I have come back from a nursing-home group that runs its own fleet of mobility aids, with its own workshop, and pays for every repair. They want an electric stand-up wheelchair that the user enters from behind. A resident who can't stand unaided slides on from a bed or chair, is raised to standing, and drives about the house.

What they need:
- Users up to 120 kg, 1.5 to 1.9 m tall.
- Beds and chairs are 450 to 600 mm high. Many beds are closed down to the floor, so nothing rolls under them.
- 4.5 km/h, 15 km on a charge, ramps of 5°.
- Bathroom doors are 650 mm clear. The smallest lift cabin is 1.2 m deep.
- At most 100 kg, since two people load it into the van by ramp.
- A sagging user may put 400 N on any support, and 600 N on whatever keeps him from falling backward.
- Floors are mopped and drinks get spilt: IP24. Fingers need the 25 mm gap of ISO 13854. Their inspector will ask for the ISO 7176 tests.
- A stop within the user's reach, and a way to bring him down with a flat battery.
- Their chargers are for 25.6 V lithium packs and have three-pin XLR plugs.
- The workshop has hand tools only. Battery and fuses must be quick to change, and they are tired of punctures.

We expect 500 a year. They will pay about 5,500 euros, so it should leave our works for 2,800.

We are a welding and machining shop and buy in our plastics. The moulder's presses take nothing longer than 500 mm. Final assembly is two fitters, which means about a day for each machine.

# The design

**Reaching a bed that is closed to the floor**

The base can't run under the bed, so the seat has to reach out behind the wheels. I measure X rearward from the drive axle and Z from the floor. The seat ends near X 910. A caster trailing backward ends at 706, so the seat overhangs by about 200 mm. That is good for sliding on and bad for stability, and I come back to it in the check.

I reckon with the whole user, 1,177 N, on the middle of the seat at X 765. Body height sets the next range. Knee height is about 0.285 of stature, 428 to 541 mm, and the feet stand 92 mm above the floor. So knee supports, lift and handle ride on one carriage with 125 mm of travel in steps of 25. The knee pads' pins then stand at Z 435 to 560, about 75 to 85 mm below the knee.

The drive wheels go in front. At the rear, 254 mm wheels would stand where the user gets on. Beside the feet, the motors would take the feet's place, since each gearmotor reaches from Y 180 to within 7 mm of the centreline. In front they lie across the machine, and the width comes to 2 × 275 = 550 mm.

**One actuator for chest and seat**

Two actuators, for console and seat, would need synchronising and add a second expensive unit. The cost aim decides for one. Two parallel bars of 415 mm carry the console and keep it level. The actuator pushes a cradle under the lower bar, and a link from the same cradle pulls up the seat arm.

The bars swing from 9° to 65.8°. The console rises 415 × (sin 65.8° − sin 9°) = 314 mm and comes 240 mm forward. I stop there because it is then about 34 mm from the handlebar's grip. At 67° it would be 26 mm, and 1 mm too much stroke would leave only 22 mm for a finger.

The link is a turnbuckle with M12 right- and left-hand threads. Thirteen turns lengthen it by 45.5 mm and lower the seat. Together with the carriage, this puts the middle of the seat between about 380 and 655 mm. A stop inside the sleeve keeps it from being screwed apart.

The actuator works hardest with the link fully out and the bars near 50°:
- The user's weight acts 372 mm behind the seat pivot and the link's lever is 220 mm, so the link pulls 2.0 kN.
- That pull acts 209 mm from the lower bar's pivot: 415 N·m.
- The actuator's lever is 118 mm, so it needs 3.5 kN, or about 3.8 kN with the weight of seat and console.

The model has a 4 kN unit, which is too weak, as the check shows. Its worm and screw are self-locking, and a 6 mm key lowers the user without power.

The seat arm is solid 40 × 20 S355. Across the holes for its lug it sees 1,177 N × 0.19 m over 2,230 mm³, about 100 MPa. The chest bars are 6061-T6. In steel the solid lower one alone would weigh 1.8 kg more, and the van ramp counts every kilogram. The upper bar is hollow and carries the console's cable.

**Column, carriage and latch**

Two 40 × 40 × 5 tubes in S355 carry size 20 profile rails. The seated user gives 1,177 N × 0.738 m = 869 N·m. That is about 75 MPa in each tube at the rail screws, and 2.3 kN on each of the four blocks, which stand 185 mm apart. The rails' seats are milled after welding, so the fitters need no shims.

The carriage is mainly laser-cut S355 plate, welded, then milled and reamed. A 300 N gas spring balances it; my tally of what it lifts is about 28 kg, or 275 N. A pawl in a row of windows holds the height. It has a hook behind the plate, so the carriage must be raised 2 mm before the pawl can open.

The deck is one 15 mm S235 plate. With the user seated, the casters carry about 1.9 kN, which gives some 50 MPa behind the column's gussets. An 8 mm plate would see 3.5 times the stress and bend 6.6 times as far, or need ribs. The thick plate also takes the M8 threads for the caster arms directly.

The handle's posts are 6063-T6 extrusions that telescope by 190 mm. At full height, 400 N on the bar gives 70 N·m in each sliding post at its collar, about 55 MPa beside the stop slot.

**Driving, stopping and charging**

On a 5° ramp, 212 kg needs 181 N, and about 40 N more for rolling: 14 N·m at each wheel. Each gearmotor is rated at 20 N·m, with 55 N·m peak. The 2 N·m motor brake holds 64 N·m at the wheel through the 32:1 gearbox. At 94 rpm the 254 mm tyre gives 4.5 km/h. The tyres are airless, which ends the punctures.

The pack is 25.6 V and 15 Ah, or 384 Wh. At an estimated mean draw of 115 W it lasts 3.3 hours, which is 15 km with nothing in reserve. The XLR socket and the blade fuses sit behind a silicone flap on the left. The rocker switch on the console drops the main relay and both brakes, and cuts the gate supply, so the motors stop even if the relay sticks.

**Covers within a 500 mm press**

At 500 a year, most metal parts are laser-cut, folded, sawn, turned or milled, with no press tools. The rims, 1,000 a year, are gravity die-cast in A356 and turned. Smaller covers are injection-moulded, most of them in ABS, with 2.5 mm walls and draft. Cups, knee shells and knee arm caps are the same on both sides, which saves moulds.

The front cover is about 590 mm tall, too long for the presses, so it is vacuum-formed ABS with routed openings. Cushions are self-skinning foam. The seat shell is plywood bent in one direction.

**Cables, assembly and repair**

The actuator's two leads and the console cable cross to the carriage in a free loop behind the gas spring. I allow about 150 mm each; this needs trying on a sample.

The frame is welded, milled and coated first. Then come casters, motors, rails, pawl and gas spring. The carriage hangs on from behind, followed by bars, actuator, seat and console. Handle, carriage covers, knee supports, controller and battery come next. The front cover, skirts and wheels go on last.

To change the battery, the workshop unclips the wheel inserts and reaches four M4 screws through holes in the wheels. The front cover then pulls forward, and its two ball studs slip out of their grommets. Once the leads of lamps and battery are unplugged, three more screws free the pack.

**Check against the brief**

- User of 120 kg: the lift has about 5% in hand at its worst angle with his weight on the middle of the seat, and nothing if he sits some 20 mm further back, so it needs the stronger actuator named under the support loads; to be tested.
- Height 1.5 to 1.9 m: met at the knees, with 125 mm of travel for 114 mm of difference. Missed at a tall user's chest: raised, the chest pad ends 897 + 314 − 92 = 1,119 mm above his soles, 0.59 of 1.9 m, which is about his navel. Pad and plate must reach higher; how far has to be worked out and tested.
- Closed beds: met, the seat ends about 200 mm behind the casters.
- Seat height: missed at the ends. The whole range is about 380 to 655 mm, but the carriage is set to the user's knees, so the tallest user gets about 505 to 655 mm and the shortest 380 to 530. I ask the buyer whether each user's bed and chairs can be kept within his range.
- Speed: met, 4.5 km/h. Range: not shown, as 15 km leaves no reserve on an estimated draw; the draw has to be measured and the pack enlarged to suit.
- 5° ramp: torque met. Stability is missed for a user who sits back. With casters pointing forward, the whole centre of mass is then only about 57 mm ahead of their axles, and I estimate tipping at about 5°. Leaning on the chest pad he has about 13°, untested. There is no anti-tip support, so transfers are for level floors only. Even there, with the casters forward, his full weight on the last 40 mm of the seat would tip the machine. Anti-tip feet of rubber must catch it, behind the caster axles but no further back than a trailing caster reaches; rollers would let it run away, as the braked drive wheels are then off the floor. Their place, and a height that clears the foot of a ramp, have to be worked out. Even when he leans forward, the drive wheels carry only about a third of the weight on the level and a quarter uphill, about 520 N. To pull 221 N there they need a friction of about 0.43, so grip on a wet ramp needs testing too, and if they slip, more weight must come onto them. Stability with the user raised, as he drives about, isn't shown and has to be worked out.
- Door: met, 550 mm of 650. Lift cabin: met, about 1.05 m of 1.2.
- Mass: the budget is 86 kg, but my tally is nearer 92 kg. Both are under 100, but the stronger actuator, the larger pack, the higher chest pad, the anti-tip feet and the side plates come on top, with 8 kg left for them; to be weighed.
- Support loads: the handle's posts are met in bending for a pull on the middle of the bar, with 55 MPa against a yield of about 170 MPa. With 400 N on one grip, the nearer post may take 400 × 183 / 116 = 631 N and just reach that yield. How far the other post helps has to be worked out, and the walls thickened if it isn't enough. At the top, 400 N on the chest pad asks 1.6 kN of the actuator, and 600 N on the belt asks 227 N·m, or 2.4 kN. With the user's full weight on the seat as well, the belt case comes to about 6 kN, above the actuator's 4.5 kN peak, and is missed. The actuator must be one that lifts and holds 8 kN, a third more, which also gives the lift its margin. It has to fit between the cheeks, pins, cradle, bars and controller have to be reckoned for it, and it adds weight and cost. The clamps of handle and knees hold by friction and are to be tested.
- Finger gap: 34 mm at the handlebar on paper, to be tested. At the top, 1 mm more of actuator stroke brings the console 379 / 94 = 4 mm closer, so the end of the stroke has to be checked on each machine. Missed between the two chest bars, where the gap opens to about 26 mm and then closes to 16, with no guard. Side plates on the lower bar must cover it through the whole swing, and the console's slot, only 1.5 mm wider than the bars on each side, must widen for them. The upper bar is as wide as the lower, and the cheeks stand only 1.5 mm from both, so how the plates pass them has to be worked out. Missed too under the console's nose, where the gap to the upper bar closes to 20 mm or less on the way down. The nose's underside must rise until 25 mm stay free; how far has to be worked out, as the joystick sits above.
- IP24 and ISO 7176: to be tested.
- Stop, lowering by hand, charger plug, hand tools and airless tyres: met.
- Quick repairs: met for the fuses. The two blade fuses sit behind their flap. The small ones on the circuit boards would be slow to change, so they are self-resetting, and after a trip that stops it the machine drives again only once it has been switched off and on. The battery takes seven screws and the front cover, so its time is to be tested.
- Moulder's presses: met, the longest moulding is about 445 mm.
- Cost and assembly time: not shown. Parts and labour have to be costed against the 2,800 euros, and a sample's assembly timed against a day for two fitters. The single actuator, shared moulds, formed front cover and laser-cut plate serve it.

**Open points**

The model that follows has none of these changes yet.
- Holding up its release: actuator, battery size, cost, anti-tip feet, stability when raised, the chest pad's height, the handle's posts, the finger gaps between the chest bars and under the console's nose, and the buyer's answer on seat heights.

design.py (build123d, millimetres) builds the pieces and their assembly, and ends with product, the parts list, where each made piece names the folder of its shop programs. Part 1 of 4:

FILE: design.py
"""Rear-entry electric stand-up wheelchair, seated, with its carriage at the top step."""
import math
from functools import cache

from build123d import *

# X runs rearward from the drive axle, Y across, Z up. Outlines are corners (a, b) or (a, b, radius).

SIDES = (-1, 1)  # left, right
WALL = 2.5  # of all covers
PITCH = {3: 0.5, 4: 0.7, 5: 0.8, 6: 1.0, 8: 1.25, 10: 1.5, 12: 1.75}
CLEAR = {3: 3.4, 4: 4.5, 5: 5.5, 6: 6.6, 8: 9.0, 10: 11.0}
CORE = {3: 2.5, 4: 3.3, 5: 4.2, 6: 5.0, 8: 6.8, 10: 8.5, 12: 10.2}
PRESS = 0.02  # a pressed pin's hole is reamed this much under size

# Drive wheels: z runs outward from the hub's inner face
TYRE_D, TYRE_W, TYRE_AT, TYRE_HOLES = 254, 52, 4, 32
AXLE_Z, HUB_Y, WHEEL_TURN = TYRE_D / 2, 206, 12
SEAT_R, FLANGE_R, RIM_W, RIM_WALL, BEAD = 96, 101, 55.5, 5, (8, 52)  # the tyre is shut in between two flanges
HUB_R, HUB_L, RIM_WEB = 17, 38, (16, 7)
SHAFT_D, KEY_W, KEY_L, KEYWAY_TO = 17, 5, 36, 10.8  # key seat to DIN 6885
RIM = [(SHAFT_D / 2, 0.5), (SHAFT_D / 2 + 0.5, 0), (HUB_R, 0), (HUB_R + 1.5, HUB_L - RIM_WEB[0], 5), (SEAT_R - RIM_WALL - 1.5, HUB_L - RIM_WEB[1], 3), (SEAT_R - RIM_WALL, 0), (FLANGE_R, 0), (FLANGE_R, BEAD[0] - 0.3),
       (SEAT_R, BEAD[0], 1.5), (SEAT_R, BEAD[1], 1.5), (FLANGE_R, BEAD[1] + 0.3), (FLANGE_R, RIM_W), (SEAT_R - RIM_WALL, RIM_W), (SEAT_R - RIM_WALL - 1, HUB_L, 2), (SHAFT_D / 2, HUB_L)]
DISC_R, DISC_EDGE, DISC_FACE, DISC_BEVEL = 102, 56, 62, 11
DISC_SCREW_R, PEG_R, PEG_D, KEY_HOLE_D = 52, 20, 5, 11
LOBE_R, LOBE_W, LOBE_WAIST, LOBE_H, INSERT_WALL = 80, 32, 43, 7, 2

# Gearmotors: z runs outward from the mounting face, x toward the motor
GEAR_Y, GEAR_DEPTH, MOTOR_OFFSET, MOTOR_ANGLE, GEAR_PILOT = 180, 52, 55, 131, 30
GEAR_SCREWS = [(a, s * 26) for a in (-12, 45) for s in SIDES]
RELEASE_X, RELEASE_L, RELEASE_W, RELEASE_REST, RELEASE_TURN, RELEASE_PEG = -16, 128, 14, -1, 25, (16, 4)

# Deck, casters and foot cups
DECK_Z, DECK_T, DECK_REAR, MAT_T = 72, 15, 478, 2
DECK_TOP = DECK_Z + DECK_T
DECK = [(-84, 168, 12), (-66, 192, 8), (58, 192, 8), (74, 162, 12), (122, 162, 12), (140, 226, 45), (DECK_REAR, 194, 3), (DECK_REAR, 85, 15), (535, 62, 15)]
DECK_WINDOW = (-38, 88, 56, 130)  # drains the motor bay
MAT = [(166, 80, 3), (124, 80, 3), (124, 160), (142, 223, 43), (DECK_REAR - 2, 192, 3), (DECK_REAR - 2, 84, 16), (533, 60, 8)]
TAIL_X, TAIL_END, TAIL_W, TAIL_T, TAIL_SCREWS = 380, 560, 84, 12, (420, 505)
CASTER_X, CASTER_Y, CASTER_D, CASTER_W, TRAIL = 610, 167, 127, 32, 33
ARM_W, ARM_T, ARM_TOP, ARM_FOOT, ARM_END, ARM_SLOPE, ARM_BEND, ARM_CORNER = 50, 20, 174, 54, 634, 60, 15, 16
ARM_START, ARM_ROOT, ARM_SCREWS, TRIM_T, TRIM_START, TRIM_INSET = 415, 80, [(440, -13), (440, 13), (465, 0)], 1.5, 6, 1
ARM_KNEE = DECK_REAR + (ARM_TOP - ARM_ROOT) / math.tan(math.radians(ARM_SLOPE))
TOE_OUT, CUP_Y, TOE_X, CUP_GAP, CUP_SCREW_Y, CUP_SLOT, CUP_FLOOR = 6, 149, 262, 90, 33, 44, 3
TOE_L, TOE_W, TOE_SCREW, HEEL_L, HEEL_W, HEEL_SCREW = 114, 112, 38, 104, 108, 48
TOE_RIM = [(-1, 8), (1, 11), (8, 20, 6), (50, 66, 14), (128, 34)]
HEEL_RIM = [(-1, 11), (52, 23, 10), (82, 52, 10), (108, 54, 6), (117, 78, 6), (135, 78)]

# Column
COLUMN_X, COLUMN_Y, COLUMN, COLUMN_WALL, COLUMN_TOP = 47, 70, 40, 5, 620
RAIL_SEAT, RAIL_PLAY, RAIL_END_PLAY, RELIEF_R = 1, 0.1, 1, 3.2  # milled into the welded column
RAIL_X = COLUMN_X - RAIL_SEAT
PLATE_T, THICK_T, COLUMN_WEB_TOP, EDGE_THREAD = 6, 8, 240, 10
RAIL_W, RAIL_H, RAIL_PITCH, BLOCK_W, BLOCK_L, BLOCK_H = 20, 17.5, 60, 44, 78, 30  # size 20 profile rail
BLOCK_Z, BLOCK_HOLES, BLOCK_THREAD, STEP, STEPS = (375, 560), (32, 36), 8, 25, 5  # six heights: at five ticks, and above the top one
TRAVEL = STEP * STEPS
RAIL_Z, RAIL_TOP = BLOCK_Z[0] - BLOCK_L / 2 - TRAVEL, BLOCK_Z[1] + BLOCK_L / 2
RAIL_SCREWS = [RAIL_Z + 14 + k * RAIL_PITCH for k in range(7)]
LATCH_PLAY = 4  # the top stop lets the carriage rise by half of it, which frees the pawl's hook
STOP_Z, STOP_L, PANEL_T, PANEL_SCREW = RAIL_TOP + 8 + LATCH_PLAY / 2, 20, 1.5, (13, 228)
GUSSET = [(COLUMN_X, DECK_TOP + 8), (COLUMN_X + 8, DECK_TOP), (160, DECK_TOP), (72, RAIL_Z - 6), (72, RAIL_Z), (COLUMN_X, RAIL_Z)]

# Height latch and gas spring
LATCH, LATCH_Y, TOOTH_Z, TOOTH_H, LATCH_OPEN, ACCESS_D = (80, 150), -38, 352, 12, 3.6, 20
HOOK_L, HOOK_H, HOOK_GAP = 3, 1.5, 0.5  # it stands behind the carriage plate, so that a loaded pawl can't open
TOOTH_LEAD = 2.5  # a bevel at 45 degrees on each side of the nose leads the tooth into its window
LEVER_AT, LEVER_DROOP, LEVER_L, LEVER_D, LEVER_SEAT, LEVER_IN_GRIP = (104, 184), 5, 32, 10, 12, 38
PAWL_X, PAWL_BORE, SPRING_Z, SPRING_D, SPRING_WIRE, SPRING_FREE, SPRING_SEAT = 62, 10.05, 195, 14, 1.5, 26, 3
GAS_TOP, GAS_TUBE, GAS_PISTON, GAS_STROKE, GAS_D, EYE_W, PAWL_SPACER_L = 520, 215, 170, 140, 17, 20, 6.3

# Front cover: rows of height, front, start of the side band, half width at the rim, fullness and fall toward the front
HOOD_X, HOOD_FOOT, HOOD_DRAFT, SKIRT_Y = 55, 90, 0.055, 202
HOOD = [(60, -98, -62, SKIRT_Y, 4.5, 0), (100, -98, -62, SKIRT_Y, 4.5, 0), (150, -99, -62, SKIRT_Y, 4.5, 8), (205, -100, -62, SKIRT_Y, 4.5, 18),
        (238, -102, -62, SKIRT_Y, 4.5, 24), (250, -102, -60, SKIRT_Y, 4.5, 26), (265, -99, -40, 185, 4, 30), (280.5, -93.2, 6, 152, 2.85, 32),
        (283, -92.2, 14, 147.3, 2.7, 32), (288, -92, 14, 147.1, 2.7, 31), (300, -92, 14, 146.6, 2.7, 28), (335, -90, 14, 145.2, 2.7, 14), (390, -87.5, 14, 143, 2.7, 0),
        (450, -83.5, 14, 140.6, 2.7, 0), (510, -77.5, 14, 138.2, 2.7, 0), (560, -72, 14, 136.2, 2.7, 0), (595, -66, 14, 134.8, 2.7, 0),
        (619, -56, 14, 131, 2.6, 0), (642, -39, 14, 116, 2.5, 0), (662, -13, 16, 88, 2.4, 0), (673, 11, 28, 56, 2.2, 0),
        (677, 48, 62, 30, 2, 0), (679, 76, 84, 12, 2, 0)]
HOOD_SCREWS, BOBBIN, AXLE_NOTCH, TRIM_Y = [(22, 101.5), (22, 189)], 12, 26, SKIRT_Y - 0.8
TICK_Z, TICK_L, TICK_W, TICK_DEEP = [302 + k * STEP for k in range(5)], 14, 1, 0.4
FLAP_AT, FLAP_W, FLAP_H, FLAP_R, FLAP_T = (33, 551), 33, 91, 8, 3
LAMP_X, LAMP_Y, LAMP_Z, LAMP_D = -100.4, 100, 196, 22
SOCKET_Y, SOCKET_D, SOCKET_DEEP, SOCKET_AT, FUSE_BOX, FUSE_AT = 125, 24, 19, (29, 573), (22, 36), (29, 533)  # both behind the flap
STUD_Y, STUD_Z, STUD_HOLE, STUD_BLOCK = 121, 485, 10, (10, 36)  # ball studs hold the upper part of the cover
BACK_PANEL = [(130, RAIL_Z + 1), (130, 280), (140, 292), (127, 622, 60), (66, 666, 60)]
PANEL_SLOT = (652, 10, 4.5)  # height, length and width
GROMMET_AT, GROMMET_D, PANEL_TIE_Z, WEB_TIE, CONSOLE_TIE, GUIDE_Y = (12, 256), 20, 310, (6, 365), (497, 838), 13.5
GUIDE_Z, GUIDE_DIP, LOOP_R, TIE_BEND = 246, 30, 35, 30  # the cables' service loop for the carriage's travel

# Rear skirts: rows of x, inner side, outer side, bottom, shoulder, top's outer edge and top
SKIRT_X, SKIRT_SCREW_Z = 55.5, (140, 232)
SKIRT = [(44, 134, 202.6, 98, 248, 160, 280), (62, 134.6, 201.6, 100, 247, 159.5, 279), (84, 135.4, 200, 108, 243, 159, 277.5), (103, 136.2, 191, 126, 220, 157, 275),
         (112, 137.2, 183, 138, 208, 156, 258), (121, 138.6, 173, 150, 200, 155, 226), (127, 141, 166, 164, 192, 154, 204), (127.5, 147, 160, 173, 187, 153, 194)]

# Carriage
CARRIAGE_X, CARRIAGE_Z, CARRIAGE_TOP, CARRIAGE_Y = RAIL_X + BLOCK_H, 328, 715, 94
CHEEK_X, CHEEK_IN, WEB_X, WEB_Z = CARRIAGE_X + THICK_T, 21.5, 134, (345, 685)
CHEEK_Y, CHEEK_OUT = CHEEK_IN + PLATE_T / 2, CHEEK_IN + PLATE_T
PIN_D, BUSH_D, BUSH_L = 10, 12, 9  # shoulder screws to ISO 7379, wrapped bushes to ISO 3547
LOWER_PIVOT, UPPER_PIVOT, SEAT_PIVOT, ACTUATOR_FOOT = (112, 694), (90, 734), (327, 532), (180, 354)
CHEEK_TIE_X, CHEEK_NOSE_Z = 164, 342  # the actuator's leads are tied under the nose that carries its foot
CHEEK = [(CHEEK_X, CARRIAGE_Z), (112, CARRIAGE_Z, 6), (142, CHEEK_NOSE_Z, 6), (192, CHEEK_NOSE_Z, 11), (192, 362, 10), (144, 384, 6), (144, 606, 6), (268, 606, 20), (298, 565, 20),
         (298, 503, 28), (357, 503, 28), (366, 574, 20), (304, 663, 30), (144, 663, 6), (139, 700, 10), (106, 749, 12), (75, 749, 13), (75, 722, 4), (CHEEK_X, CARRIAGE_TOP + 2)]
CHEEK_HOLE, CHEEK_HOLE_D = (166, 362), 4
LUG_X, LUG_END, SPACER_D, SPACER_BORE, TAB = 70, 100, 16, 10.2, (15, 16)
SPACER_L = CHEEK_IN - EYE_W / 2 - 0.2
# Carriage covers: rows of y, front, rear, bottom, top and the chamfer below
COVER_Y, COVER_SCREW, COVER_TAB_Y = 31, (91, 696), 108
COVER = [(15, 56.3, 154.3, 319, 763, 42), (60, 57.1, 153.5, 319.8, 762.2, 41.6), (96, 57.7, 152.9, 320.4, 761.6, 41.3), (106, 58, 152.5, 320.8, 761, 41),
         (112, 58.3, 144, 324, 752, 33), (125, 59.2, 126, 330, 732, 20), (131, 61, 119, 334, 725, 16), (131, 72, 110, 343, 716, 14)]
# and of y, front, rear, half height and the blend's flare for the knee arm's bulge and its cap
BULGE = [(15, 65, 189, 35.5, 12), (75, 65.8, 188, 34.4, 12), (124, 66.6, 187.2, 33.5, 11), (135, 68, 187, 33.2, 1.5), (143, 71, 186.6, 32.6, 0), (150, 75, 184.5, 30, 0),
         (156, 80, 179, 23, 0), (160, 84, 174, 17, 0), (160, 93, 165, 9, 0)]
KNEE_CAP = [(124, 100, 187.6, 33.9), (102, 100.5, 187.1, 33.4), (84, 101, 186.6, 33), (74, 103, 184, 31), (71, 109, 178, 25), (71, 118, 168, 15)]
CAP_X, CAP_SCREW, CAP_SEAT, CAP_JOINT = 155, (163, 21), 102, 135

# Handle
POST_X, POST_Y, POST, POST_BORE, POST_Z, POST_TOP = CHEEK_X + 20, 58, (40, 25), (32, 20), 605, 871
POST_BOLT_Z, YOKE_Z, YOKE_W, YOKE_GAP = 625, 676, 10, 0.5
YOKE_LEG = (POST[1] + YOKE_W) / 2 + 0.2
SLIDER, SLIDER_WALL, SLIDER_TOP, SLIDER_SCREW, HANDLE_RISE = (31.5, 19.5), 2, 1034, (8, 1019), 190
SLIDER_Z, COLLAR_SCREW_Z = POST_BOLT_Z + 3, POST_TOP - 5.5
COLLAR, COLLAR_Z, COLLAR_H, COLLAR_EAR, EARS_W, SLIT = (54, 37), 860, 31, 24, 20, 4
COLLAR_BOLT = (-COLLAR[0] / 2 - 12, (POST_TOP - COLLAR_Z + COLLAR_H) / 2)
COLLAR_PLAY, COLLAR_RELIEF = 0.15, 0.8  # a side; the relief keeps the jaws off the fixed post
HANDLE_Z, HANDLE_D, HANDLE_WALL, HANDLE_L, GRIP_D, GRIP_L, MIDDLE_GRIP_L = 1051, 22, 2, 348, 28, 104, 96
CLAMP_T, CLAMP_R, CLAMP_TONGUE, CLAMP_EAR, CLAMP_JAW, CLAMP_TOP, CLAMP_BOLT, CLAMP_BORE = 15, 15.5, 42, 27, 12, 6, 21, HANDLE_D + 0.1

# Lift
BAR_L, BAR_W, BAR_H, BAR_END, BAR_ANGLE, BAR_WALL, BAR_R, TUBE_R = 415, 40, 20, 12, 9, 3, 2, 3.5
LIFT = 56.8  # leaves more than the 25 mm of ISO 13854 for a finger between console and handlebar
GLAND_AT, MOTOR_AT = (6, 44, 82), (33, 22)  # on the actuator
CABLE_HOLE, PLUG_L = 38, 4
ROD_PIN, LINK_PIN, CRADLE_SCREWS = (153, -45), (214, -46), (137, 234)  # along and above the lower bar
CLEVIS_W, CLEVIS_GAP, CRADLE_FLOOR, LUG_FLOOR = 30, 20, -27.5, 249
CRADLE = [(125, -10), (124, -29, 5), (140, -54, 10), (186, -60, 60), (223, -60, 12), (245, -33, 5), (245, -10), (225, -10), (209, -35, 6), (153, -30, 6), (148, -10)]
SEAT_ANGLE, SEAT_ARM_L, SEAT_ARM_R = 7.5, 520, 5
LUG_PIN, LUG_SCREWS, LUG_THREAD = (230, 39), (257, 280), 17  # along and above the seat arm
DOWEL_X, DOWEL_D, DOWEL_L, DOWEL_IN_LUG = sum(LUG_SCREWS) / 2, 8, 20, 8  # takes the link's pull off the screws
SEAT_LUG = [(240, 10), (289, 10), (289, 33, 3), (222, 55, 10), (213, 36, 10)]
SLEEVE_D, SLEEVE_L, SLEEVE_THREAD, EYE_BOLT_D, EYE_BOLT_L, LINK_TURNS = 25, 148, 46, 34, 85, 13
LINK_STOP, LINK_PIN_D, LINK_PIN_L, LINK_PIN_OFF = (6, 35), 3, 20, 4.7  # a shoulder screw in the upper eye bolt meets a pin across the sleeve

# Seat, in the arm's frame: rows of length, half width, bottom, widest line and top
SEAT = [(290, 16, 12, 22, 30), (290, 34, -2, 22, 38), (304, 62, -16, 24, 50), (335, 92, -19, 28, 60), (380, 120, -19, 38, 71), (435, 147, -19, 54, 80),
        (495, 151, -19, 56, 83), (548, 146, -19, 56, 80), (576, 132, -8, 52, 76), (591, 96, 16, 46, 66), (592, 50, 32, 43, 54)]
SHELL_R, SHELL_T, PAN_T = 185, 4, 4
SHELL_LOW = math.sqrt((SHELL_R - SHELL_T - PAN_T - SEAT_ARM_R) ** 2 - (BAR_W / 2 - SEAT_ARM_R) ** 2) + SEAT_ARM_R - BAR_H / 2 - SHELL_R  # the pan touches the arm's corners
SEAT_SHELL = [(316, 42, 15), (372, 64, 45), (415, 138, 50), (566, 138, 10), (548, 40, 60)]  # as it lies flat
SEAT_PAN = [(335, 34, 10), (385, 56, 30), (412, 128, 12), (556, 128, 8), (540, 40, 40)]
SEAT_SCREWS = [(u, s * 120) for u in (432, 546) for s in SIDES]

# Console: rows of y, nose, chin, start of the belly's floor, bottom, deck and ridge
CONSOLE = [(-12, 390.4, 812.5, 482, 714.5, 862.3, 886.5), (4, 390.9, 813, 483, 715, 862, 886), (23, 393, 813.5, 485, 716.5, 861.6, 885), (45, 408, 814, 491, 721, 861.1, 882),
           (59, 440, 814.5, 500, 727, 860.7, 879), (68, 490, 815, 522, 736, 860.4, 876), (87, 528, 815.5, 558, 754, 859.9, 872), (116, 554, 816.5, 586, 788, 859.2, 869),
           (131, 561, 817, 595, 797, 858.8, 867), (138, 567, 819, 601, 801, 857.5, 865), (138, 578, 826, 609, 812, 848, 854)]
CHIN_FADE = (0, 0, 0, 0.2, 0.75, 1, 0.9, 0.5, 0.2, 0, 0)  # row by row, the step under the nose runs out along the side
CHEST_X, CHEST_R, CHEST_T, CHEST_WING, WING_X = 677, 125, 3, 153, 632
CHEST_PLATE = [(735, 44, 12), (787, 96, 30), (808, CHEST_WING, 2), (855, CHEST_WING, 2), (862, 40, 20)]  # as it lies flat
CHEST_PAD = [(0, 700, 897, 38), (28, 701, 896, 38), (50, 712, 886, 36), (72, 748, 880, 33), (100, 774, 878, 30), (135, 787, 876, 26), (162, 797, 872, 23), (176, 808, 862, 19), (178, 824, 846, 11)]
CHEEK_REAR, CHEEK_TOP = CHEST_X - math.sqrt((CHEST_R + CHEST_T) ** 2 - CHEEK_IN ** 2), 853
CONSOLE_CHEEK = [(476, 796, 12), (510, 740, 12), (CHEEK_REAR, 740), (CHEEK_REAR, CHEEK_TOP), (476, CHEEK_TOP, 2)]
CONSOLE_SCREW, CONSOLE_TAB_Y, CONSOLE_PEG, PEG_HOLE, SEAM = (602, 801), 114.2, (516, 832), 6, 0.5
RIB_Z, RIB_DEEP = 839, 18  # from each cheek to its belt tab
ROCKER_AT, ROCKER, ROCKER_Y, USB_AT, USB, USB_Y = (457, 835), (30, 22), 54, (446, 828), (8, 15), 53
FASCIA_X, FASCIA_END, FASCIA_W, FASCIA_Z, FASCIA_H = 398, 524, 92, 862.6, 16
FASCIA_RIM, GASKET_W, GASKET_LOW = 864.8, 5, (3.7, 4.6)  # the tape's lower face under the rim, in the middle and at the sides
STICK_X, STICK_TOP, STICK_TILT, STICK_HOLE = 438, 937, 18, 36
KEYS, KEY_D, KEY_SKIRT = [(486, -11), (486, 11), (501, -11), (501, 11), (493.5, 0)], 8, (12.5, 0.65)  # each key hangs in a thin ring
GAUGE, PIPE_D, PIPE_L = [(472, 5.5 * k) for k in range(2, -3, -1)], 3, 14
KEYPAD, KEYPAD_W, SWITCH_H = (475.5, 511.5), 37, 5.25
FASCIA_SCREWS = [(x, s * CHEEK_Y) for x in (482, 511) for s in SIDES]
KEY_BOARD, KEY_BOARD_X, KEY_BOARD_Z, BOARD_T = (58, 74), 490, 861, 1.6
BELT_Y, BELT_BOLT, BELT_W, BELT_T, BELT_END = (CHEST_R + CHEST_T) * math.sin(CHEST_WING / (CHEST_R + CHEST_T / 2)) + PLATE_T, (608, 832), 48, 2, 556
BUNDLE_AT, BUNDLE_LEAN, BUNDLE_L, BUNDLE_FOLDS, WEBBING_T, FOLD_GAP = (652, 812), 10, 72, 13, 1.2, 0.4  # 0.95 m of webbing, which goes round the user's back

# Knee supports
KNEE_Y, KNEE_Z, KNEE_TUBE_D, KNEE_TUBE_END, STEM_D, STEM_L, KNEE_OUT = 116, 560, 30, 188, 25, 130, 65
KNEE_COLLAR_T, KNEE_COLLAR_R, KNEE_COLLAR_EAR, KNEE_COLLAR_BORE, KNEE_BOLT = 12, 18, 29, STEM_D - 0.1, 22.5
STEM_R = STEM_D / 2 - 0.15
KNEE_PIN, KNEE_TILT, STEM_NOSE, STEM_FLATS, EAR_GAP, EAR_H, KNEE_PLATE_T = 212, 11, 7, 17.9, 18, 9.5, 4  # the fork's inner faces are left bare
KNEE_PLATE, KNEE_SCREW_Z, KNEE_SLOT, FLAT_L, TILT_BORE = (32, 76), 26, 4, 11, 6.1
TROUGH_FLAT, TROUGH_R, TROUGH_TURN = 35, 30, 86  # 112 clear between the padded wings
LINER_T, LINER_Z, LINER_WING, LINER_CORNER, LINER_TONGUE = 3, (-42, 32), 40, 12, (28, -120)  # steel under the foam
KNEE_SHELL = [(-1, 59), (8, 58, 6), (22, 46, 15), (76, 38, 24), (82, -22, 50), (52, -62, 40), (18, -76, 20), (8, -100, 20), (5, -138, 3), (-1, -139)]
KNEE_PAD = [(0, -150, 70, 31), (30, -150, 70, 31), (53, -144, 66, 29), (71, -118, 59, 23), (89, -100, 54, 11), (112, -82, 49, 11), (133, -56, 40, 11), (145, -26, 24, 10), (146, -10, 8, 7)]
PATCH = [(0, 42, 2), (44, 35, 22), (49, -21, 46), (21, -58, 30), (0, -67, 2)]
STRAP_Z, STRAP_START, STRAP_FOLD, STRAP_DROP, STRAP_RETURN, STRAP_DROOP, STRAP_SCREW, WING_SCREW_X, PATCH_T = -20, 25, 90, 121, 95, 13, (32, 14), 19, 1.5
LOOP_TAPE = (44, 85)  # on both doubled lengths of the strap
NUT_PLATE = (20, 68)

# Equipment plate: battery below, relay between, controller above
TRAY_T, TRAY_W, TRAY_Z, TRAY_TOP, TRAY_SHELF, TRAY_SCREWS = 3, 204, 219, 600, 78, (246, 440, 590)
TRAY_X = COLUMN_X - COLUMN - TRAY_T
BATTERY, BATTERY_PAD, BATTERY_STRAP_Z, BATTERY_STRAP_W, STRAP_T = (72, 144, 168), (5, 120, 150), 320, 40, 1.5  # eight 33140 cells, four by two, under their board
BATTERY_BAY, BATTERY_TOP = (BATTERY[1] + 1, BATTERY[0] + BATTERY_PAD[0]), TRAY_Z + TRAY_T + BATTERY[2]
CLIP_AT, CLIP_W, CLIP_REACH = (0, 402), 20, 40
RELAY_AT, TRAY_GROMMET, TRAY_BEND, THERMAL_PAD = (-42, 400), (28, 420), 4, (130, 24, -25)
MAIN_BOARD, MAIN_BOARD_Z, MAIN_BOARD_HOLES, STANDOFF = (150, 120), 516, (140, 110), 5
BRIDGE_X, INLET_X = (50, -50, -16.5), 16.5  # left, right and lift
LID_W, LID_H, LID_DEEP, LID_SCREW_Y, CLINCH_D = 162, 124, 36, 94, 5.4


# Places and outlines

def turned(origin, angle, point):
    """A point of a link whose own x axis rises by angle from origin."""
    c, s = math.cos(math.radians(angle)), math.sin(math.radians(angle))
    return origin[0] + c * point[0] - s * point[1], origin[1] + s * point[0] + c * point[1]


def bearing(a, b):
    return math.degrees(math.atan2(b[1] - a[1], b[0] - a[0]))


def at(point, y=0.0):
    return Vector(point[0], y, point[1])


def side(y=0.0, origin=(0, 0), angle=0.0):
    """For a piece that is drawn in side view."""
    return Pos(at(origin, y)) * Rot(90, 0, 0) * Rot(0, 0, angle)


def link(origin, angle, y=0.0):
    return Pos(at(origin, y)) * Rot(0, -angle, 0)


def across(x):
    """For a piece that is drawn as seen from the rear."""
    return Plane.YZ.offset(x).location


def facing(point, way):
    return Plane(Vector(point), z_dir=Vector(way)).location


def mirrored(half):
    """The outline whose half at positive b is given."""
    return [*half, *((p[0], -p[1], *p[2:]) for p in half[::-1])]


def flanked(half):
    """The outline whose half at positive a is given."""
    return [*half, *((-p[0], *p[1:]) for p in half[::-1])]


def outline(corners):
    points, runs = [Vector(*c[:2]) for c in corners], []
    for k, (p, c) in enumerate(zip(points, corners)):
        a, b = (points[k - 1] - p).normalized(), (points[(k + 1) % len(points)] - p).normalized()
        half, r = math.radians(a.get_angle(b)) / 2, c[2] if len(c) > 2 else 0
        runs.append((p + a * (r / math.tan(half)), p + (a + b).normalized() * (r / math.sin(half) - r), p + b * (r / math.tan(half))) if r else (p,))
    edges = []
    for before, run in zip([runs[-1], *runs], runs):
        if (before[-1] - run[0]).length > 1e-6:
            edges.append(Edge.make_line(before[-1], run[0]))
        if len(run) > 1:
            edges.append(Edge.make_three_point_arc(*run))
    face = Face(Wire(edges))
    return face if face.normal_at().Z > 0 else -face


def oblong(x0, x1, y0, y1, r=0):
    return outline([(x0, y0, r), (x1, y0, r), (x1, y1, r), (x0, y1, r)])


def lathed(corners):
    """A solid about Z from corners (radius, z)."""
    return Solid.revolve(Plane.XZ * outline(corners), 360, Axis.Z)


def rod(start, way, d, length):
    return Solid.make_cylinder(d / 2, length, Plane(Vector(start), z_dir=Vector(way)))


def cone(start, way, d0, d1, length):
    return Solid.make_cone(d0 / 2, d1 / 2, length, Plane(Vector(start), z_dir=Vector(way)))


def between(*faces):
    return Solid.make_loft([f.outer_wire() for f in faces], ruled=True)


def notch(x0, x1, z0, z1, y0, y1, r=0, draft=3.0):
    """A window in side view, that narrows from y0 to y1."""
    d = abs(y1 - y0) * math.tan(math.radians(draft))
    return between(side(y0) * oblong(x0 - d, x1 + d, z0 - d, z1 + d, r and r + d), side(y1) * oblong(x0, x1, z0, z1, r))


def tapped(start, way, d, depth):
    """A blind thread, with the core hole that runs three pitches further."""
    core, end = CORE[d] / 2, depth + 3 * PITCH[d]
    return facing(start, way) * lathed([(0, 0), (d / 2, 0), (d / 2, depth), (core, depth), (core, end), (0, end + 0.6 * core)])


def cut(*tools):
    if tools:
        add(list(tools), mode=Mode.SUBTRACT)


def spans(points):
    """The cubic arcs of the fair curve that the points draw."""
    return [((a + b * 4 + c) / 6, (b * 2 + c) / 3, (b + c * 2) / 3, (b + c * 4 + d) / 6) for a, b, c, d in zip(points, points[1:], points[2:], points[3:])]


def inset(rings, wall):
    """A cage moved inward by wall; its end rings stay flat."""
    def way(before, p, after):
        return sum((v.normalized() for v in (p - before, after - p) if v.length), Vector())

    last, count = len(rings) - 1, len(rings[0])
    normals = [[way(ring[i - 1], p, ring[(i + 1) % count]).cross(way(rings[max(k - 1, 0)][i], p, rings[min(k + 1, last)][i])).normalized() for i, p in enumerate(ring)] for k, ring in enumerate(rings)]
    middle = sum((p for ring in rings for p in ring), Vector()) / (len(rings) * count)
    inward = -math.copysign(1.04 * wall, sum(n.dot(p - middle) for ring, ways in zip(rings, normals) for p, n in zip(ring, ways)))
    moved = [[p + n * inward for p, n in zip(ring, ways)] for ring, ways in zip(rings, normals)]
    for k in (0, last):
        axis = sum((a.cross(b) for a, b in zip(rings[k], rings[k][1:] + rings[k][:1])), Vector()).normalized()
        level = sum(p.dot(axis) for p in moved[k]) / count
        moved[k] = [p + axis * (level - p.dot(axis)) for p in moved[k]]
    return moved


def skin(cage, wall=0.0):
    """The smooth solid that a cage of rings draws, with flat ends; with wall, the room inside it."""
    rings = [[Vector(p) for p in ring] for ring in cage]
    rings = [spans([ring[-1], *ring, *ring[:2]]) for ring in (inset(rings, wall) if wall else rings)]
    faces = [Face(Wire([Edge.make_bezier(*span) for span in ring])) for ring in (rings[0], rings[-1])]
    for strip in zip(*rings):
        columns = [spans([c[0] * 2 - c[1], *c, c[-1] * 2 - c[-2]]) for c in zip(*strip)]
        faces += [Face.make_bezier_surface([list(row) for row in patch]) for patch in zip(*columns)]
    return Solid(Shell(faces)).fix()


def pillow(rows, path):
    """A pad along a curve: rows of length from its middle, bottom, top and thickness. path gives point and normal."""
    cage = []
    for s, z0, z1, thick in [*((-r[0], *r[1:]) for r in rows[:0:-1]), *rows]:
        (point, normal), edge = path(s), min(0.75 * thick, 0.3 * (z1 - z0))
        ring = [(-7, z0 + edge / 2), (0, z0), (0.6 * thick, z0), (thick, z0 + edge), (thick, (z0 + z1) / 2),
                (thick, z1 - edge), (0.6 * thick, z1), (0, z1), (-7, z1 - edge / 2), (-7, (z0 + z1) / 2)]
        cage.append([point + normal * t + Vector(0, 0, z) for t, z in ring])
    return skin(cage)


def rolled(flat, radius, thick):
    """A blank (along, round) rolled about X; radius is that of its hollow face, which touches z = 0."""
    mean = radius + thick / 2

    def lying(edge, r):
        count = 1 if edge.geom_type == GeomType.LINE and abs((edge @ 0).Y - (edge @ 1).Y) < 1e-6 else 8
        points = [Vector(p.X, r * math.sin(p.Y / mean), radius - r * math.cos(p.Y / mean)) for p in edge.positions([k / count for k in range(count + 1)])]
        return Edge.make_spline(points, parameters=list(range(count + 1)))

    box = flat.bounding_box()
    angle = math.degrees(box.max.Y / mean) + 4
    sheet = Solid.revolve(Plane.XZ * oblong(box.min.X - 5, box.max.X + 5, -thick, 0), 2 * angle, Axis((0, 0, radius), (1, 0, 0))).rotate(Axis((0, 0, radius), (1, 0, 0)), -angle)
    rims = [Face.make_surface_from_curves(lying(e, radius - 1), lying(e, radius + thick + 1)) for e in flat.outer_wire().edges()]
    return min(sheet.split(Shell(rims), Keep.ALL), key=lambda s: s.bounding_box().size.X)


CONSOLE_LOWER, CONSOLE_UPPER = (turned(p, BAR_ANGLE, (BAR_L, 0)) for p in (LOWER_PIVOT, UPPER_PIVOT))
ROD_EYE, LINK_TOP = (turned(LOWER_PIVOT, BAR_ANGLE, p) for p in (ROD_PIN, LINK_PIN))
LINK_FOOT = turned(SEAT_PIVOT, SEAT_ANGLE, LUG_PIN)
LINK_L, ACTUATOR_L = math.dist(LINK_TOP, LINK_FOOT), math.dist(ACTUATOR_FOOT, ROD_EYE)
RELEASE_AT = turned((0, AXLE_Z), MOTOR_ANGLE, (RELEASE_X, 0))
LINK_PIN_Z = EYE_BOLT_L - (LINK_L - SLEEVE_L) / 2 + LINK_STOP[1] - LINK_TURNS * PITCH[12] - LINK_PIN_D / 2  # from the sleeve's upper end
STROKE = math.dist(ACTUATOR_FOOT, turned(LOWER_PIVOT, BAR_ANGLE + LIFT, ROD_PIN)) - ACTUATOR_L


# Covers

def hood_side(x, z):
    """Half width of the front cover's flat side band."""
    (z0, *_, w0, _, _), (z1, *_, w1, _, _) = HOOD[10], HOOD[15]
    return w0 + (w1 - w0) * (z - z0) / (z1 - z0) - HOOD_DRAFT * (HOOD_X - x)


@cache
def hood_body(wall=0.0):
    cage = []
    for z, front, band, width, full, fall in HOOD:
        flank = [(x, width - HOOD_DRAFT * (HOOD_X - x)) for x in (band, band + 3, (band + 113) / 2, 110, 150)]
        nose = [(band - (band - front) * math.cos(t) ** (2 / full), flank[0][1] * math.sin(t) ** (2 / full)) for t in (0.25, 0.65, 1.05)]
        crease = tuple(0.94 * a + 0.06 * b for a, b in zip(flank[0], nose[-1]))  # where the nose meets the side band
        ring = [(front, 0), *mirrored([*nose, crease, *flank])]
        cage.append([(x, y, z - fall * (max(HOOD_X - x, 0) / 150) ** 2) for x, y in ring])
    return skin(cage, wall)


def tick_ends(z):
    return [Vector(x, TICK_DEEP - hood_side(x, z), z) for x in (HOOD_X - TICK_L, HOOD_X + 2)]


def axle_bumps(wall=0.0):
    """They stand out past the cover's width, so that trimming leaves a lipped notch for each axle."""
    half = AXLE_NOTCH / 2 + 1.15 * (WALL - wall)
    bump = Pos(0, AXLE_Z) * outline(mirrored([(-half, half, half - 1), (HOOD_X + 20, half + HOOD_DRAFT * (HOOD_X + 20 + half))]))
    return [Solid.extrude(side(s * (SKIRT_Y - 12)) * bump, (0, s * 17, 0)) for s in SIDES]


def make_front_cover():
    with BuildPart() as cover:
        add([hood_body(), *axle_bumps()])
        with Locations((HOOD_X, 0, HOOD_FOOT)):
            Box(300, 2 * TRIM_Y, 700, align=(Align.MAX, Align.CENTER, Align.MIN), mode=Mode.INTERSECT)
        cut(hood_body(WALL))
        cut(*axle_bumps(WALL))
        with BuildSketch(Plane.XZ), Locations(*HOOD_SCREWS):
            Circle(CLEAR[4] / 2)
        extrude(amount=SKIRT_Y + 10, both=True, mode=Mode.SUBTRACT)
        with BuildSketch(Plane.XZ.offset(SOCKET_Y)), Locations(FLAP_AT):
            RectangleRounded(FLAP_W, FLAP_H, FLAP_R)
        extrude(amount=40, mode=Mode.SUBTRACT)
        for start, end in map(tick_ends, TICK_Z):
            with BuildSketch(Plane(start, x_dir=end - start, z_dir=(end - start).cross(Vector(0, 0, 1)))):
                SlotCenterPoint(((end - start).length / 2, 0), (0, 0), TICK_W)
            extrude(amount=2, mode=Mode.SUBTRACT)
        cut(*(rod((-120, s * LAMP_Y, LAMP_Z), (1, 0, 0), LAMP_D, 40) for s in SIDES))
    return cover.part


def stud_seat(s):
    """The rear face of a block that is glued to the inside of the side band: x runs outward, z rearward."""
    x = COLUMN_X - 4
    up, back = (Vector(a, s * (hood_side(x + a, STUD_Z + b) - hood_side(x, STUD_Z)), b) for a, b in ((0, 1), (1, 0)))
    return Plane((x, s * STUD_Y, STUD_Z), x_dir=up.cross(back) * s, z_dir=back).location


def make_stud_block():
    (t, h), wall = STUD_BLOCK, hood_side(COLUMN_X - 4, STUD_Z) - 1.04 * WALL - STUD_Y - 0.1
    with BuildPart() as block:
        with BuildSketch():
            add(outline(mirrored([(-7, 7, 4), (wall, h / 2)])))
            holes([(0, 0)], 4)
        extrude(amount=-t)
    return block.part


def make_charging_flap():
    with BuildPart() as flap:
        with BuildSketch():
            RectangleRounded(FLAP_W + 0.4, FLAP_H + 0.4, FLAP_R)
        extrude(amount=-FLAP_T)
        fillet(flap.edges().group_by(Axis.Z)[-1], 1)
        with BuildSketch(Plane.XY.offset(-FLAP_T)):  # a collar that catches behind the cover
            RectangleRounded(FLAP_W + 1.6, FLAP_H + 1.6, FLAP_R + 0.8)
            RectangleRounded(FLAP_W - 4, FLAP_H - 4, FLAP_R - 2, mode=Mode.SUBTRACT)
        extrude(amount=-2)
        with Locations((-FLAP_W / 2 - 9, 0, 0)):  # thumb nail's scoop
            Cylinder(15, 3, mode=Mode.SUBTRACT)
    return flap.part


@cache
def skirt_body(wall=0.0):
    cage = []
    for x, inner, outer, bottom, shoulder, edge, top in SKIRT:
        r = min(9, (outer - inner) / 3, (shoulder - bottom) / 3)
        ring = [(inner, bottom + r), (inner, bottom), (inner + r, bottom), (outer - r, bottom), (outer, bottom), (outer, bottom + r), (outer, shoulder - r), (outer, shoulder),
                ((3 * outer + edge) / 4, (3 * shoulder + top) / 4 + r / 3), ((outer + 3 * edge) / 4, (shoulder + 3 * top) / 4 + r / 3), (edge, top), (inner + 0.8 * r, top), (inner, top), (inner, top - r)]
        cage.append([(x, y, z) for y, z in ring])
    return skin(cage, wall)


def screw_well(foot, way, length, d=4, wall=2.0):
    """A hollow boss that stands on foot and takes a screw's head: its outside, and the room for head and shank."""
    head = 2 * d + 0.6
    boss = cone(foot, way, head + 2 * wall, head + 2 * wall + length * 0.035, length)
    well = facing(foot, way) * lathed([(0, -1), (CLEAR[d] / 2, -1), (CLEAR[d] / 2, WALL), (head / 2, WALL), (head / 2 + (length + 20) * 0.0175, length + 20), (0, length + 20)])
    return boss, well


def skirt_features():
    bosses, wells = zip(*(screw_well((SKIRT_X, GEAR_Y + PLATE_T / 2, z), (1, 0, 0), 70) for z in SKIRT_SCREW_Z))
    return dict(body=skirt_body, beyond=Solid.make_box(60, 300, 400, Plane((SKIRT_X - 60, 0, 0))), bosses=list(bosses), wells=list(wells), notches=[])


def half_shell(body, beyond, bosses, wells, notches, pillars=()):
    """A moulded cover: its skin up to the parting, hollowed round its bosses, less wells from outside and notches from the rim."""
    with BuildPart() as room:
        add(body(WALL))
        cut(*bosses)
    with BuildPart() as shell:
        add(body())
        cut(beyond, *notches)
        cut(room.part)
        for pillar in pillars:  # they stand proud of the parting
            add(pillar)
        cut(*wells)
    return shell.part


@cache
def make_right_skirt():
    return half_shell(**skirt_features())


def make_left_skirt():
    return mirror(make_right_skirt(), Plane.XZ)


def bulge_body(rows, wall):
    cage = []
    for y, front, rear, half, *flare in rows:
        r, centre, root = min(9, half / 2), rear - half, half + sum(flare)
        end = [(centre + 1.05 * half * math.cos(t), 1.05 * half * math.sin(t)) for t in map(math.radians, (60, 30))]
        ring = [(rear + 0.05 * half, 0), *mirrored([*end[::-1], (centre, half), (centre - 14, half), (front + r, root), (front, root), (front, root - r)])]
        cage.append([(x, y, KNEE_Z + z) for x, z in ring])
    return skin(cage, wall)


@cache
def cover_body(wall=0.0):
    cage = []
    for y, front, rear, bottom, top, chamfer_l in COVER:
        r, middle, e = (rear - front) / 2, (front + rear) / 2, 8
        crown = [(middle + 1.047 * r * math.cos(t), top - r + 1.047 * r * math.sin(t)) for t in map(math.radians, range(30, 151, 30))]
        rise = 0.62 * chamfer_l
        ring = [(rear, top - r), *crown, (front, top - r), (front, top - r - 40), (front, bottom + 60), (front, bottom + e), (front, bottom), (front + e, bottom),
                (rear - chamfer_l - e, bottom), (rear - chamfer_l, bottom), (rear - chamfer_l / 2, bottom + rise / 2), (rear, bottom + rise), (rear, bottom + rise + e),
                (rear, bottom + rise + 60), (rear, top - r - 40)]
        cage.append([(x, y, z) for x, z in ring])
    return skin(cage, wall).fuse(bulge_body(BULGE, wall))


def cap_screws():
    return [(CAP_SCREW[0], KNEE_Z + s * CAP_SCREW[1]) for s in SIDES]


def knee_notch():
    return rod((CAP_X + 10, KNEE_Y, KNEE_Z), (1, 0, 0), KNEE_TUBE_D + 0.6, 40)


def cover_features():
    boss, well = screw_well(at(COVER_SCREW, COVER_TAB_Y), (0, 1, 0), 30)
    posts = [cone(at(p, CAP_JOINT), (0, 1, 0), 5.6, 6.4, 22).cut(cone(at(p, CAP_JOINT), (0, 1, 0), 2.4, 2.15, 13)) for p in cap_screws()]
    notches = [notch(30, CHEEK_X + 3, 300, COLUMN_TOP + TRAVEL - 2, 10, CARRIAGE_Y + 4),  # rails and blocks
               notch(CHEEK_X - 1, CHEEK_X + POST[0] + 1, 720, 780, 10, POST_Y + POST[1] / 2 + 1),
               notch(146, 200, KNEE_Z - 37, KNEE_Z + 37, 10, KNEE_Y), knee_notch()]
    return dict(body=cover_body, beyond=Solid.make_box(300, 60, 600, Plane((0, COVER_Y - 60, 250))), bosses=[boss, *posts], wells=[well], notches=notches)


@cache
def make_right_cover():
    return half_shell(**cover_features())


def make_left_cover():
    return mirror(make_right_cover(), Plane.XZ)


@cache
def cap_body(wall=0.0):
    return bulge_body(KNEE_CAP, wall)


def cap_features():
    """The screws' heads lie deep in wells that open at the inner face, from where a driver reaches them."""
    wells = [screw_well(at(p, CAP_SEAT), (0, -1, 0), CAP_SEAT - KNEE_CAP[-1][0] - 1.5, 3, 1.2) for p in cap_screws()]
    length = CAP_JOINT - CAP_SEAT
    pillars = [facing(at(p, CAP_SEAT), (0, 1, 0)) * lathed([(CLEAR[3] / 2, 0), (4.2, 0), (3.7, length), (2.05, length)]) for p in cap_screws()]
    return dict(body=cap_body, beyond=Solid.make_box(200, 60, 200, Plane((50, KNEE_Y, KNEE_Z - 100))), bosses=[w[0] for w in wells], wells=[w[1] for w in wells], pillars=pillars,
                notches=[notch(80, CAP_X, KNEE_Z - 50, KNEE_Z + 50, KNEE_Y + 12, 60, draft=1), knee_notch()])


def make_knee_cap():
    return half_shell(**cap_features())


@cache
def console_body(wall=0.0):
    cage = []
    for k, (y, nose, chin, floor, bottom, deck, ridge) in enumerate(CONSOLE):
        before, after = CONSOLE[max(k - 1, 0)], CONSOLE[min(k + 1, len(CONSOLE) - 1)]
        turn = math.atan2(after[1] - before[1], after[0] - before[0])  # of the side wall, in plan
        step, rear, edge = max(543, nose + 42) + wall, 710 - 3 * k - wall, min(8 / max(math.cos(turn), 0.01), 28 if y < 100 else 12)
        y, nose = y - wall * (math.sin(turn) if k < len(CONSOLE) - 2 else 1), nose + wall * max(math.cos(turn), 0.5)
        chin, floor, bottom, deck, ridge = chin + wall, floor + wall / 2, bottom + wall, deck - wall, ridge - wall
        fall, fade = chin - bottom, CHIN_FADE[k]
        throat = nose + 5 + 0.22 * (floor - nose)
        ring = [(nose + edge, deck), (nose, deck), (nose + 0.8, deck - 9), (nose + 4, chin + 9), (nose + 5, chin), (throat, chin - (0.04 + 0.2 * fade) * fall),
                (0.82 * throat + 0.18 * floor, chin - (0.2 + 0.2 * fade) * fall), (0.45 * throat + 0.55 * floor, chin - (0.64 + 0.04 * fade) * fall), (floor, bottom + 0.06 * fall), (floor + 36, bottom),
                (rear - 16, bottom), (rear, bottom), (rear, ridge), (rear - 16, ridge), (step + 14, ridge), (step, ridge), (step - 11, deck), (step - 22, deck)]
        cage.append([(x, y, z) for x, z in ring])
    return skin(cage)


def chest_room(radius):
    return Solid.make_cylinder(radius, 300, Plane((CHEST_X, 0, 650)))


def console_features(window, size, seat):
    (x, z), (w, h) = window, size
    boss, well = screw_well(at(CONSOLE_SCREW, CONSOLE_TAB_Y), (0, 1, 0), 40)
    ribs = [between(*(Pos(0, 0, h) * oblong(-half, half, -0.7 - h / 100, 0.7 + h / 100) for h, half in ends)) for ends in (((0, 2.7), (5, 2.8)), ((5, 4), (65, 5)))]
    peg = facing(at(CONSOLE_PEG, CHEEK_IN + 1), (0, 1, 0)) * ribs[0].fuse(ribs[1], *(Rot(0, 0, 90) * rib for rib in ribs))  # locates the shell in the cheek
    pocket = notch(x - w / 2 - 2.5, x + w / 2 + 2.5, z - h / 2 - 2.5, z + h / 2 + 2.5, 80, seat, 2, 1.5)
    frame = notch(x - w / 2 - 4.7, x + w / 2 + 4.7, z - h / 2 - 4.7, z + h / 2 + 4.7, 80, seat - 2, 4, 1.5)
    opening = notch(x - w / 2, x + w / 2, z - h / 2, z + h / 2, seat + 1, seat - 3, draft=0.6)
    fascia_opening = Solid.extrude(Pos(0, 0, 853) * outline([(410, -20), (412, 18), (428, 39, 12), (519.3, 39, 2), (520.3, -20)]), (0, 0, 18))
    notches = [chest_room(CHEST_R + 0.3), notch(WING_X, 760, 650, 950, -20, 150, draft=0.6), notch(380, 524, 690, 803, -20, CHEEK_IN, draft=1.5), fascia_opening]
    return dict(body=console_body, beyond=Solid.make_box(400, 60, 300, Plane((350, SEAM / 2 - 60, 650))), bosses=[boss, peg, frame], wells=[well, pocket, opening], notches=notches)

def make_right_console():
    return half_shell(**console_features(USB_AT, USB, USB_Y))


def make_left_console():
    return mirror(half_shell(**console_features(ROCKER_AT, ROCKER, ROCKER_Y)), Plane.XZ)


def fascia_plan(inset):
    half = FASCIA_W / 2 - inset
    return outline(mirrored([(FASCIA_X + inset, half, half - 4), (FASCIA_END - inset, half, 12 - inset)]))


def fascia_body(wall=0.0):
    with BuildPart() as body:
        add(between(Pos(0, 0, FASCIA_Z - 4) * fascia_plan(wall - 0.2), Pos(0, 0, FASCIA_Z + FASCIA_H - wall) * fascia_plan(wall + 0.8)))
        if not wall:
            fillet(body.edges().group_by(Axis.Z)[-1], 2)
    return body.part


def fascia_features():
    top = FASCIA_Z + FASCIA_H
    wells = [screw_well((x, y, FASCIA_Z), (0, 0, 1), FASCIA_H - 1, 3) for x, y in FASCIA_SCREWS]
    holes = [rod((*p, top - 4), (0, 0, 1), d, 6) for places, d in ((KEYS, KEY_D + 0.6), (GAUGE, PIPE_D + 0.2), ([(STICK_X, 0)], STICK_HOLE)) for p in places]
    beyond = Solid.make_box(200, 200, 40, Plane((360, -100, FASCIA_RIM - 40)))
    return dict(body=fascia_body, beyond=beyond, bosses=[w[0] for w in wells], wells=[*(w[1] for w in wells), *holes], pillars=[w[0] & beyond for w in wells], notches=[])


def make_fascia():
    return half_shell(**fascia_features())


def make_fascia_gasket():  # foam tape that is laid round the rim; the crowned deck squeezes it by a quarter to a half
    with BuildPart() as gasket:
        with BuildSketch():
            add(fascia_plan(-0.4))
            add(fascia_plan(GASKET_W - 0.4), mode=Mode.SUBTRACT)
        extrude(amount=-GASKET_W)
        with BuildSketch(Plane.YZ.offset(FASCIA_X - 1)):
            add(outline([(0, -GASKET_LOW[0]), *flanked([(FASCIA_W / 2 + 1, -GASKET_LOW[1]), (FASCIA_W / 2 + 1, -GASKET_W - 1)])]))
        extrude(amount=FASCIA_END - FASCIA_X + 2, mode=Mode.SUBTRACT)
    return gasket.part


def cup_body(length, width, lean, wall):
    """Open toward -x, round toward +x; the walls flare, the round end by lean."""
    def plan(z):
        half, end = width / 2 - wall + 0.045 * z, length - wall + lean * z
        return Pos(0, 0, z) * outline(mirrored([(-10, half + 1), (end, half - 7, half - 9)]))

    with BuildPart() as body:
        add(between(plan(CUP_FLOOR if wall else 0), plan(95 if wall else 90)))
        fillet([e for e in body.edges().group_by(Axis.Z)[0] if e.center().X > 0], 4 if wall else 5)
    return body.part


def cup_features(length, width, lean, rim, screw):
    slots = [Solid.extrude(Pos(screw, s * CUP_SCREW_Y, -1) * oblong(-CUP_SLOT / 2, CUP_SLOT / 2, -CLEAR[5] / 2, CLEAR[5] / 2, 2.7), (0, 0, CUP_FLOOR + 2)) for s in SIDES]
    above = Solid.extrude(side(100) * outline([(-20, -5), (-0.5, -5), (0, rim[0][1]), *rim[1:], (rim[-1][0], 120), (-20, 120)]), (0, -200, 0))
    return dict(body=lambda wall=0.0: cup_body(length, width, lean, wall), beyond=Solid.make_box(300, 300, 60, Plane((-80, -150, 85))), bosses=[], wells=[], notches=[above, *slots])


def toe_features():
    return cup_features(TOE_L, TOE_W, 0.1, TOE_RIM, TOE_SCREW)


def heel_features():
    return cup_features(HEEL_L, HEEL_W, 0.28, HEEL_RIM, HEEL_SCREW)


def make_toe_cup():
    return half_shell(**toe_features())


def make_heel_cup():
    return half_shell(**heel_features())


def disc_body(wall=0.0):
    edge = DISC_R - wall * 1.3
    return lathed([(0, DISC_EDGE - 3), (edge + 0.3, DISC_EDGE - 3), (edge, DISC_EDGE + 2 - wall * 0.5), (DISC_R - DISC_BEVEL - wall * 0.2, DISC_FACE - wall), (0, DISC_FACE - wall)])


def thirds(radius):
    return [turned((0, 0), k * 120, (radius, 0)) for k in range(3)]


def key_holes():  # under the insert: a key reaches the front cover's screws through the wheel
    return [(round(math.dist(p, (0, AXLE_Z)), 1), 0) for p in HOOD_SCREWS]


def disc_features():
    wells = [screw_well((*p, HUB_L), (0, 0, 1), 26) for p in thirds(DISC_SCREW_R)]
    holes = [rod((*p, DISC_FACE - 4), (0, 0, 1), d, 6) for places, d in ((thirds(PEG_R), PEG_D + 0.2), (key_holes(), KEY_HOLE_D)) for p in places]
    return dict(body=disc_body, bosses=[w[0] for w in wells], wells=[*(w[1] for w in wells), *holes])


def make_wheel_disc():
    features = disc_features()
    with BuildPart() as disc:
        add(disc_body())
        cut(disc_body(WALL))
        split(bisect_by=Plane.XY.offset(DISC_EDGE))
        add([boss & Solid.make_box(300, 300, DISC_FACE - 1, Plane((-150, -150, 0))) for boss in features["bosses"]])
        cut(*features["wells"])
    return disc.part


def lobes_body(wall=0.0):
    def lobes(z, tip, half, waist):
        edges = []
        for k in range(3):
            a, b, c, d, e = (Vector(*turned((0, 0), k * 120 + turn, p), z) for turn, p in ((0, (tip - 1.5, -half)), (0, (tip, 0)), (0, (tip - 1.5, half)), (60, (waist, 0)), (120, (tip - 1.5, -half))))
            edges += [Edge.make_three_point_arc(a, b, c), Edge.make_three_point_arc(c, d, e)]
        return Face(Wire(edges))

    return between(lobes(-1, LOBE_R - wall, LOBE_W / 2 - 1.4 * wall, LOBE_WAIST + 1.5 - 2.2 * wall), lobes(LOBE_H - wall, LOBE_R - 2 - wall, LOBE_W / 2 - 2 - wall, LOBE_WAIST - 11 - 0.4 * wall))


def insert_pegs():
    r, back = PEG_D / 2, -WALL - 0.1
    return [Pos(*p) * lathed([(1.25, -5.5), (r - 0.3, -5.5), (r + 0.7, back), (r, back), (r, 0), (r + 0.7, 0), (r + 0.8, LOBE_H - 1), (1.05, LOBE_H - 1)]) for p in thirds(PEG_R)]


def make_wheel_insert():
    with BuildPart() as insert:
        add(lobes_body())
        cut(lobes_body(INSERT_WALL))
        split(bisect_by=Plane.XY)
        add(insert_pegs())
    return insert.part


# Upholstery

def trough_path(s):
    """The inside of a knee shell, at a length from its middle."""
    run = abs(s) - TROUGH_FLAT
    turn = min(max(run, 0) / TROUGH_R, math.radians(TROUGH_TURN))
    rest = run - TROUGH_R * turn
    x, y = WALL + TROUGH_R * (1 - math.cos(turn)) + rest * math.sin(turn), TROUGH_FLAT + TROUGH_R * math.sin(turn) + rest * math.cos(turn)
    return Vector(x, math.copysign(y, s)), Vector(math.cos(turn), -math.copysign(math.sin(turn), s))


WING_START = TROUGH_FLAT + TROUGH_R * math.radians(TROUGH_TURN)


def trough_body(wall=0.0):
    (start, normal), (end, _) = trough_path(WING_START), trough_path(WING_START + 110)
    start, end = (p - normal * (WALL - wall) for p in (start, end))
    corner = (wall, start.Y - (start.X - wall) / math.tan(math.radians(TROUGH_TURN)), TROUGH_R + WALL - wall)
    return Solid.extrude(Pos(0, 0, -190 - wall) * outline(mirrored([corner, (end.X, end.Y)])), (0, 0, 300 + 2 * wall))


def wing(hand):
    """The outer face of a knee shell's wing: x runs along it, y along the shin."""
    point, normal = trough_path(hand * WING_START)
    return Plane(point - normal * WALL, x_dir=trough_path(hand * (WING_START + 1))[0] - point, z_dir=-normal)


STRAP_PLACE = wing(1).location * Pos(STRAP_SCREW[0], -STRAP_Z) * Rot(0, 0, STRAP_DROOP) * Pos(-STRAP_SCREW[0], 0)  # on the right wing of each shell
STRAP_SCREWS, WING_SCREWS = ([(x, s * STRAP_SCREW[1]) for s in SIDES] for x in (STRAP_SCREW[0], WING_SCREW_X))


def wing_holes():
    return [(STRAP_PLACE * Pos(*p)).position for p in (*STRAP_SCREWS, *WING_SCREWS)]


def knee_shell_features():
    rim = Solid.extrude(side(120) * outline([(-10, 150), (-10, KNEE_SHELL[0][1] + 1), *KNEE_SHELL[1:-1], (-10, KNEE_SHELL[-1][1] - 2), (-10, -220), (170, -220), (170, 150)]), (0, -240, 0))
    holes = [rod((-1, 0, s * KNEE_SCREW_Z), (1, 0, 0), CLEAR[5], 5) for s in SIDES]
    return dict(body=trough_body, beyond=Solid.make_box(100, 300, 400, Plane((110, -150, -230))), bosses=[], wells=[], notches=[rim, *holes])


def make_knee_shell():
    with BuildPart() as shell:
        add(half_shell(**knee_shell_features()))
        cut(*(rod(p + wing(1).z_dir, -wing(1).z_dir, CLEAR[4], 5) for p in wing_holes()))
    return shell.part


@cache
def knee_pillow():
    return pillow(KNEE_PAD, trough_path)


LINER_END = trough_path(WING_START + LINER_WING)[0].X


def liner_tongue(gap=0.0):
    half, low = LINER_TONGUE[0] + gap, LINER_TONGUE[1] - gap
    return outline(flanked([(half, 0), (half, low, 12 + gap)]))


def liner_wings(gap=0.0):
    """In side view; with a gap, it has draft as well."""
    (low, high), end = LINER_Z, LINER_END + gap
    return outline([(0, low - 3 * gap), (end - LINER_CORNER, low - gap), (end, low + LINER_CORNER), (end, high + gap), (0, high + 3 * gap)])


def make_knee_liner():
    with BuildPart() as liner:
        add(trough_body(WALL))
        cut(trough_body(WALL + LINER_T))
        extrude(side(100) * liner_wings(), 200, mode=Mode.INTERSECT)
        extrude(across(WALL) * liner_tongue(), LINER_T)
        cut(*(rod((0, 0, s * KNEE_SCREW_Z), (1, 0, 0), CLEAR[5], 10) for s in SIDES), *(rod(p, -wing(1).z_dir, 4, 10) for p in wing_holes()))
    return liner.part


@cache
def knee_pocket():  # for the liner and the nut plate
    w, h = NUT_PLATE
    with BuildPart() as pocket:
        add(trough_body(WALL))
        cut(trough_body(WALL + LINER_T))
        extrude(side(100) * liner_wings(0.8), 200, mode=Mode.INTERSECT)
        extrude(across(WALL) * liner_tongue(1), LINER_T)
        add(between(*(across(x) * oblong(-w / 2 - gap, w / 2 + gap, -h / 2 - gap, h / 2 + gap, 4) for x, gap in ((WALL, 0.8), (WALL + LINER_T + 9, 0.2)))))
    return pocket.part


def make_knee_pad():
    with BuildPart() as pad:
        add(knee_pillow())
        add(trough_body(WALL), mode=Mode.INTERSECT)
        cut(knee_pocket())
    return pad.part


def chest_path(s):
    normal = Vector(math.cos(s / CHEST_R), -math.sin(s / CHEST_R))
    return Vector(CHEST_X, 0) - normal * CHEST_R, normal


@cache
def chest_pillow():
    return pillow(CHEST_PAD, chest_path)


def make_chest_pad():
    with BuildPart() as pad:
        add(chest_pillow())
        cut(Solid.make_box(260, 320, 280, Plane((500, -160, 660))).cut(chest_room(CHEST_R)))
    return pad.part


@cache
def seat_pillow():
    cage = []
    for u, half, bottom, widest, top in SEAT:
        belly = [(f * half, bottom + min((widest - bottom) * 0.85 * (f / 0.93) ** 2, (f * half) ** 2 / (1.75 * SHELL_R) + 6 * f)) for f in (0.33, 0.66, 0.93)]
        crown = [(half, widest), (0.95 * half, top - 0.1 * (top - widest)), (0.74 * half, top), (0.38 * half, top - half / 16)]
        ring = [(0, bottom), *belly, *crown, (0, top - half / 11), *((-y, z) for y, z in (belly + crown)[::-1])]
        cage.append([(u, y, z) for y, z in ring])
    return skin(cage)


def seat_recess():
    """The room for shell, pan and arm under the cushion."""
    mean = SHELL_R - SHELL_T / 2
    plan = [(u + (1 if u > 500 else -1), (SHELL_R + 0.5) * math.sin(s / mean) + 1, r * 0.7) for u, s, r in SEAT_SHELL]
    with BuildPart() as recess:
        extrude(Pos(0, 0, -40) * outline(mirrored(plan)), 110)
        cut(rod((250, 0, SHELL_LOW + SHELL_R), (1, 0, 0), 2 * (SHELL_R - SHELL_T - PAN_T), 400))
        add(between(*(Pos(0, 0, z) * oblong(270, SEAT_ARM_L + gap, -BAR_W / 2 - gap, BAR_W / 2 + gap, 3) for z, gap in ((-45, 6), (BAR_H / 2, 4)))))
    return recess.part
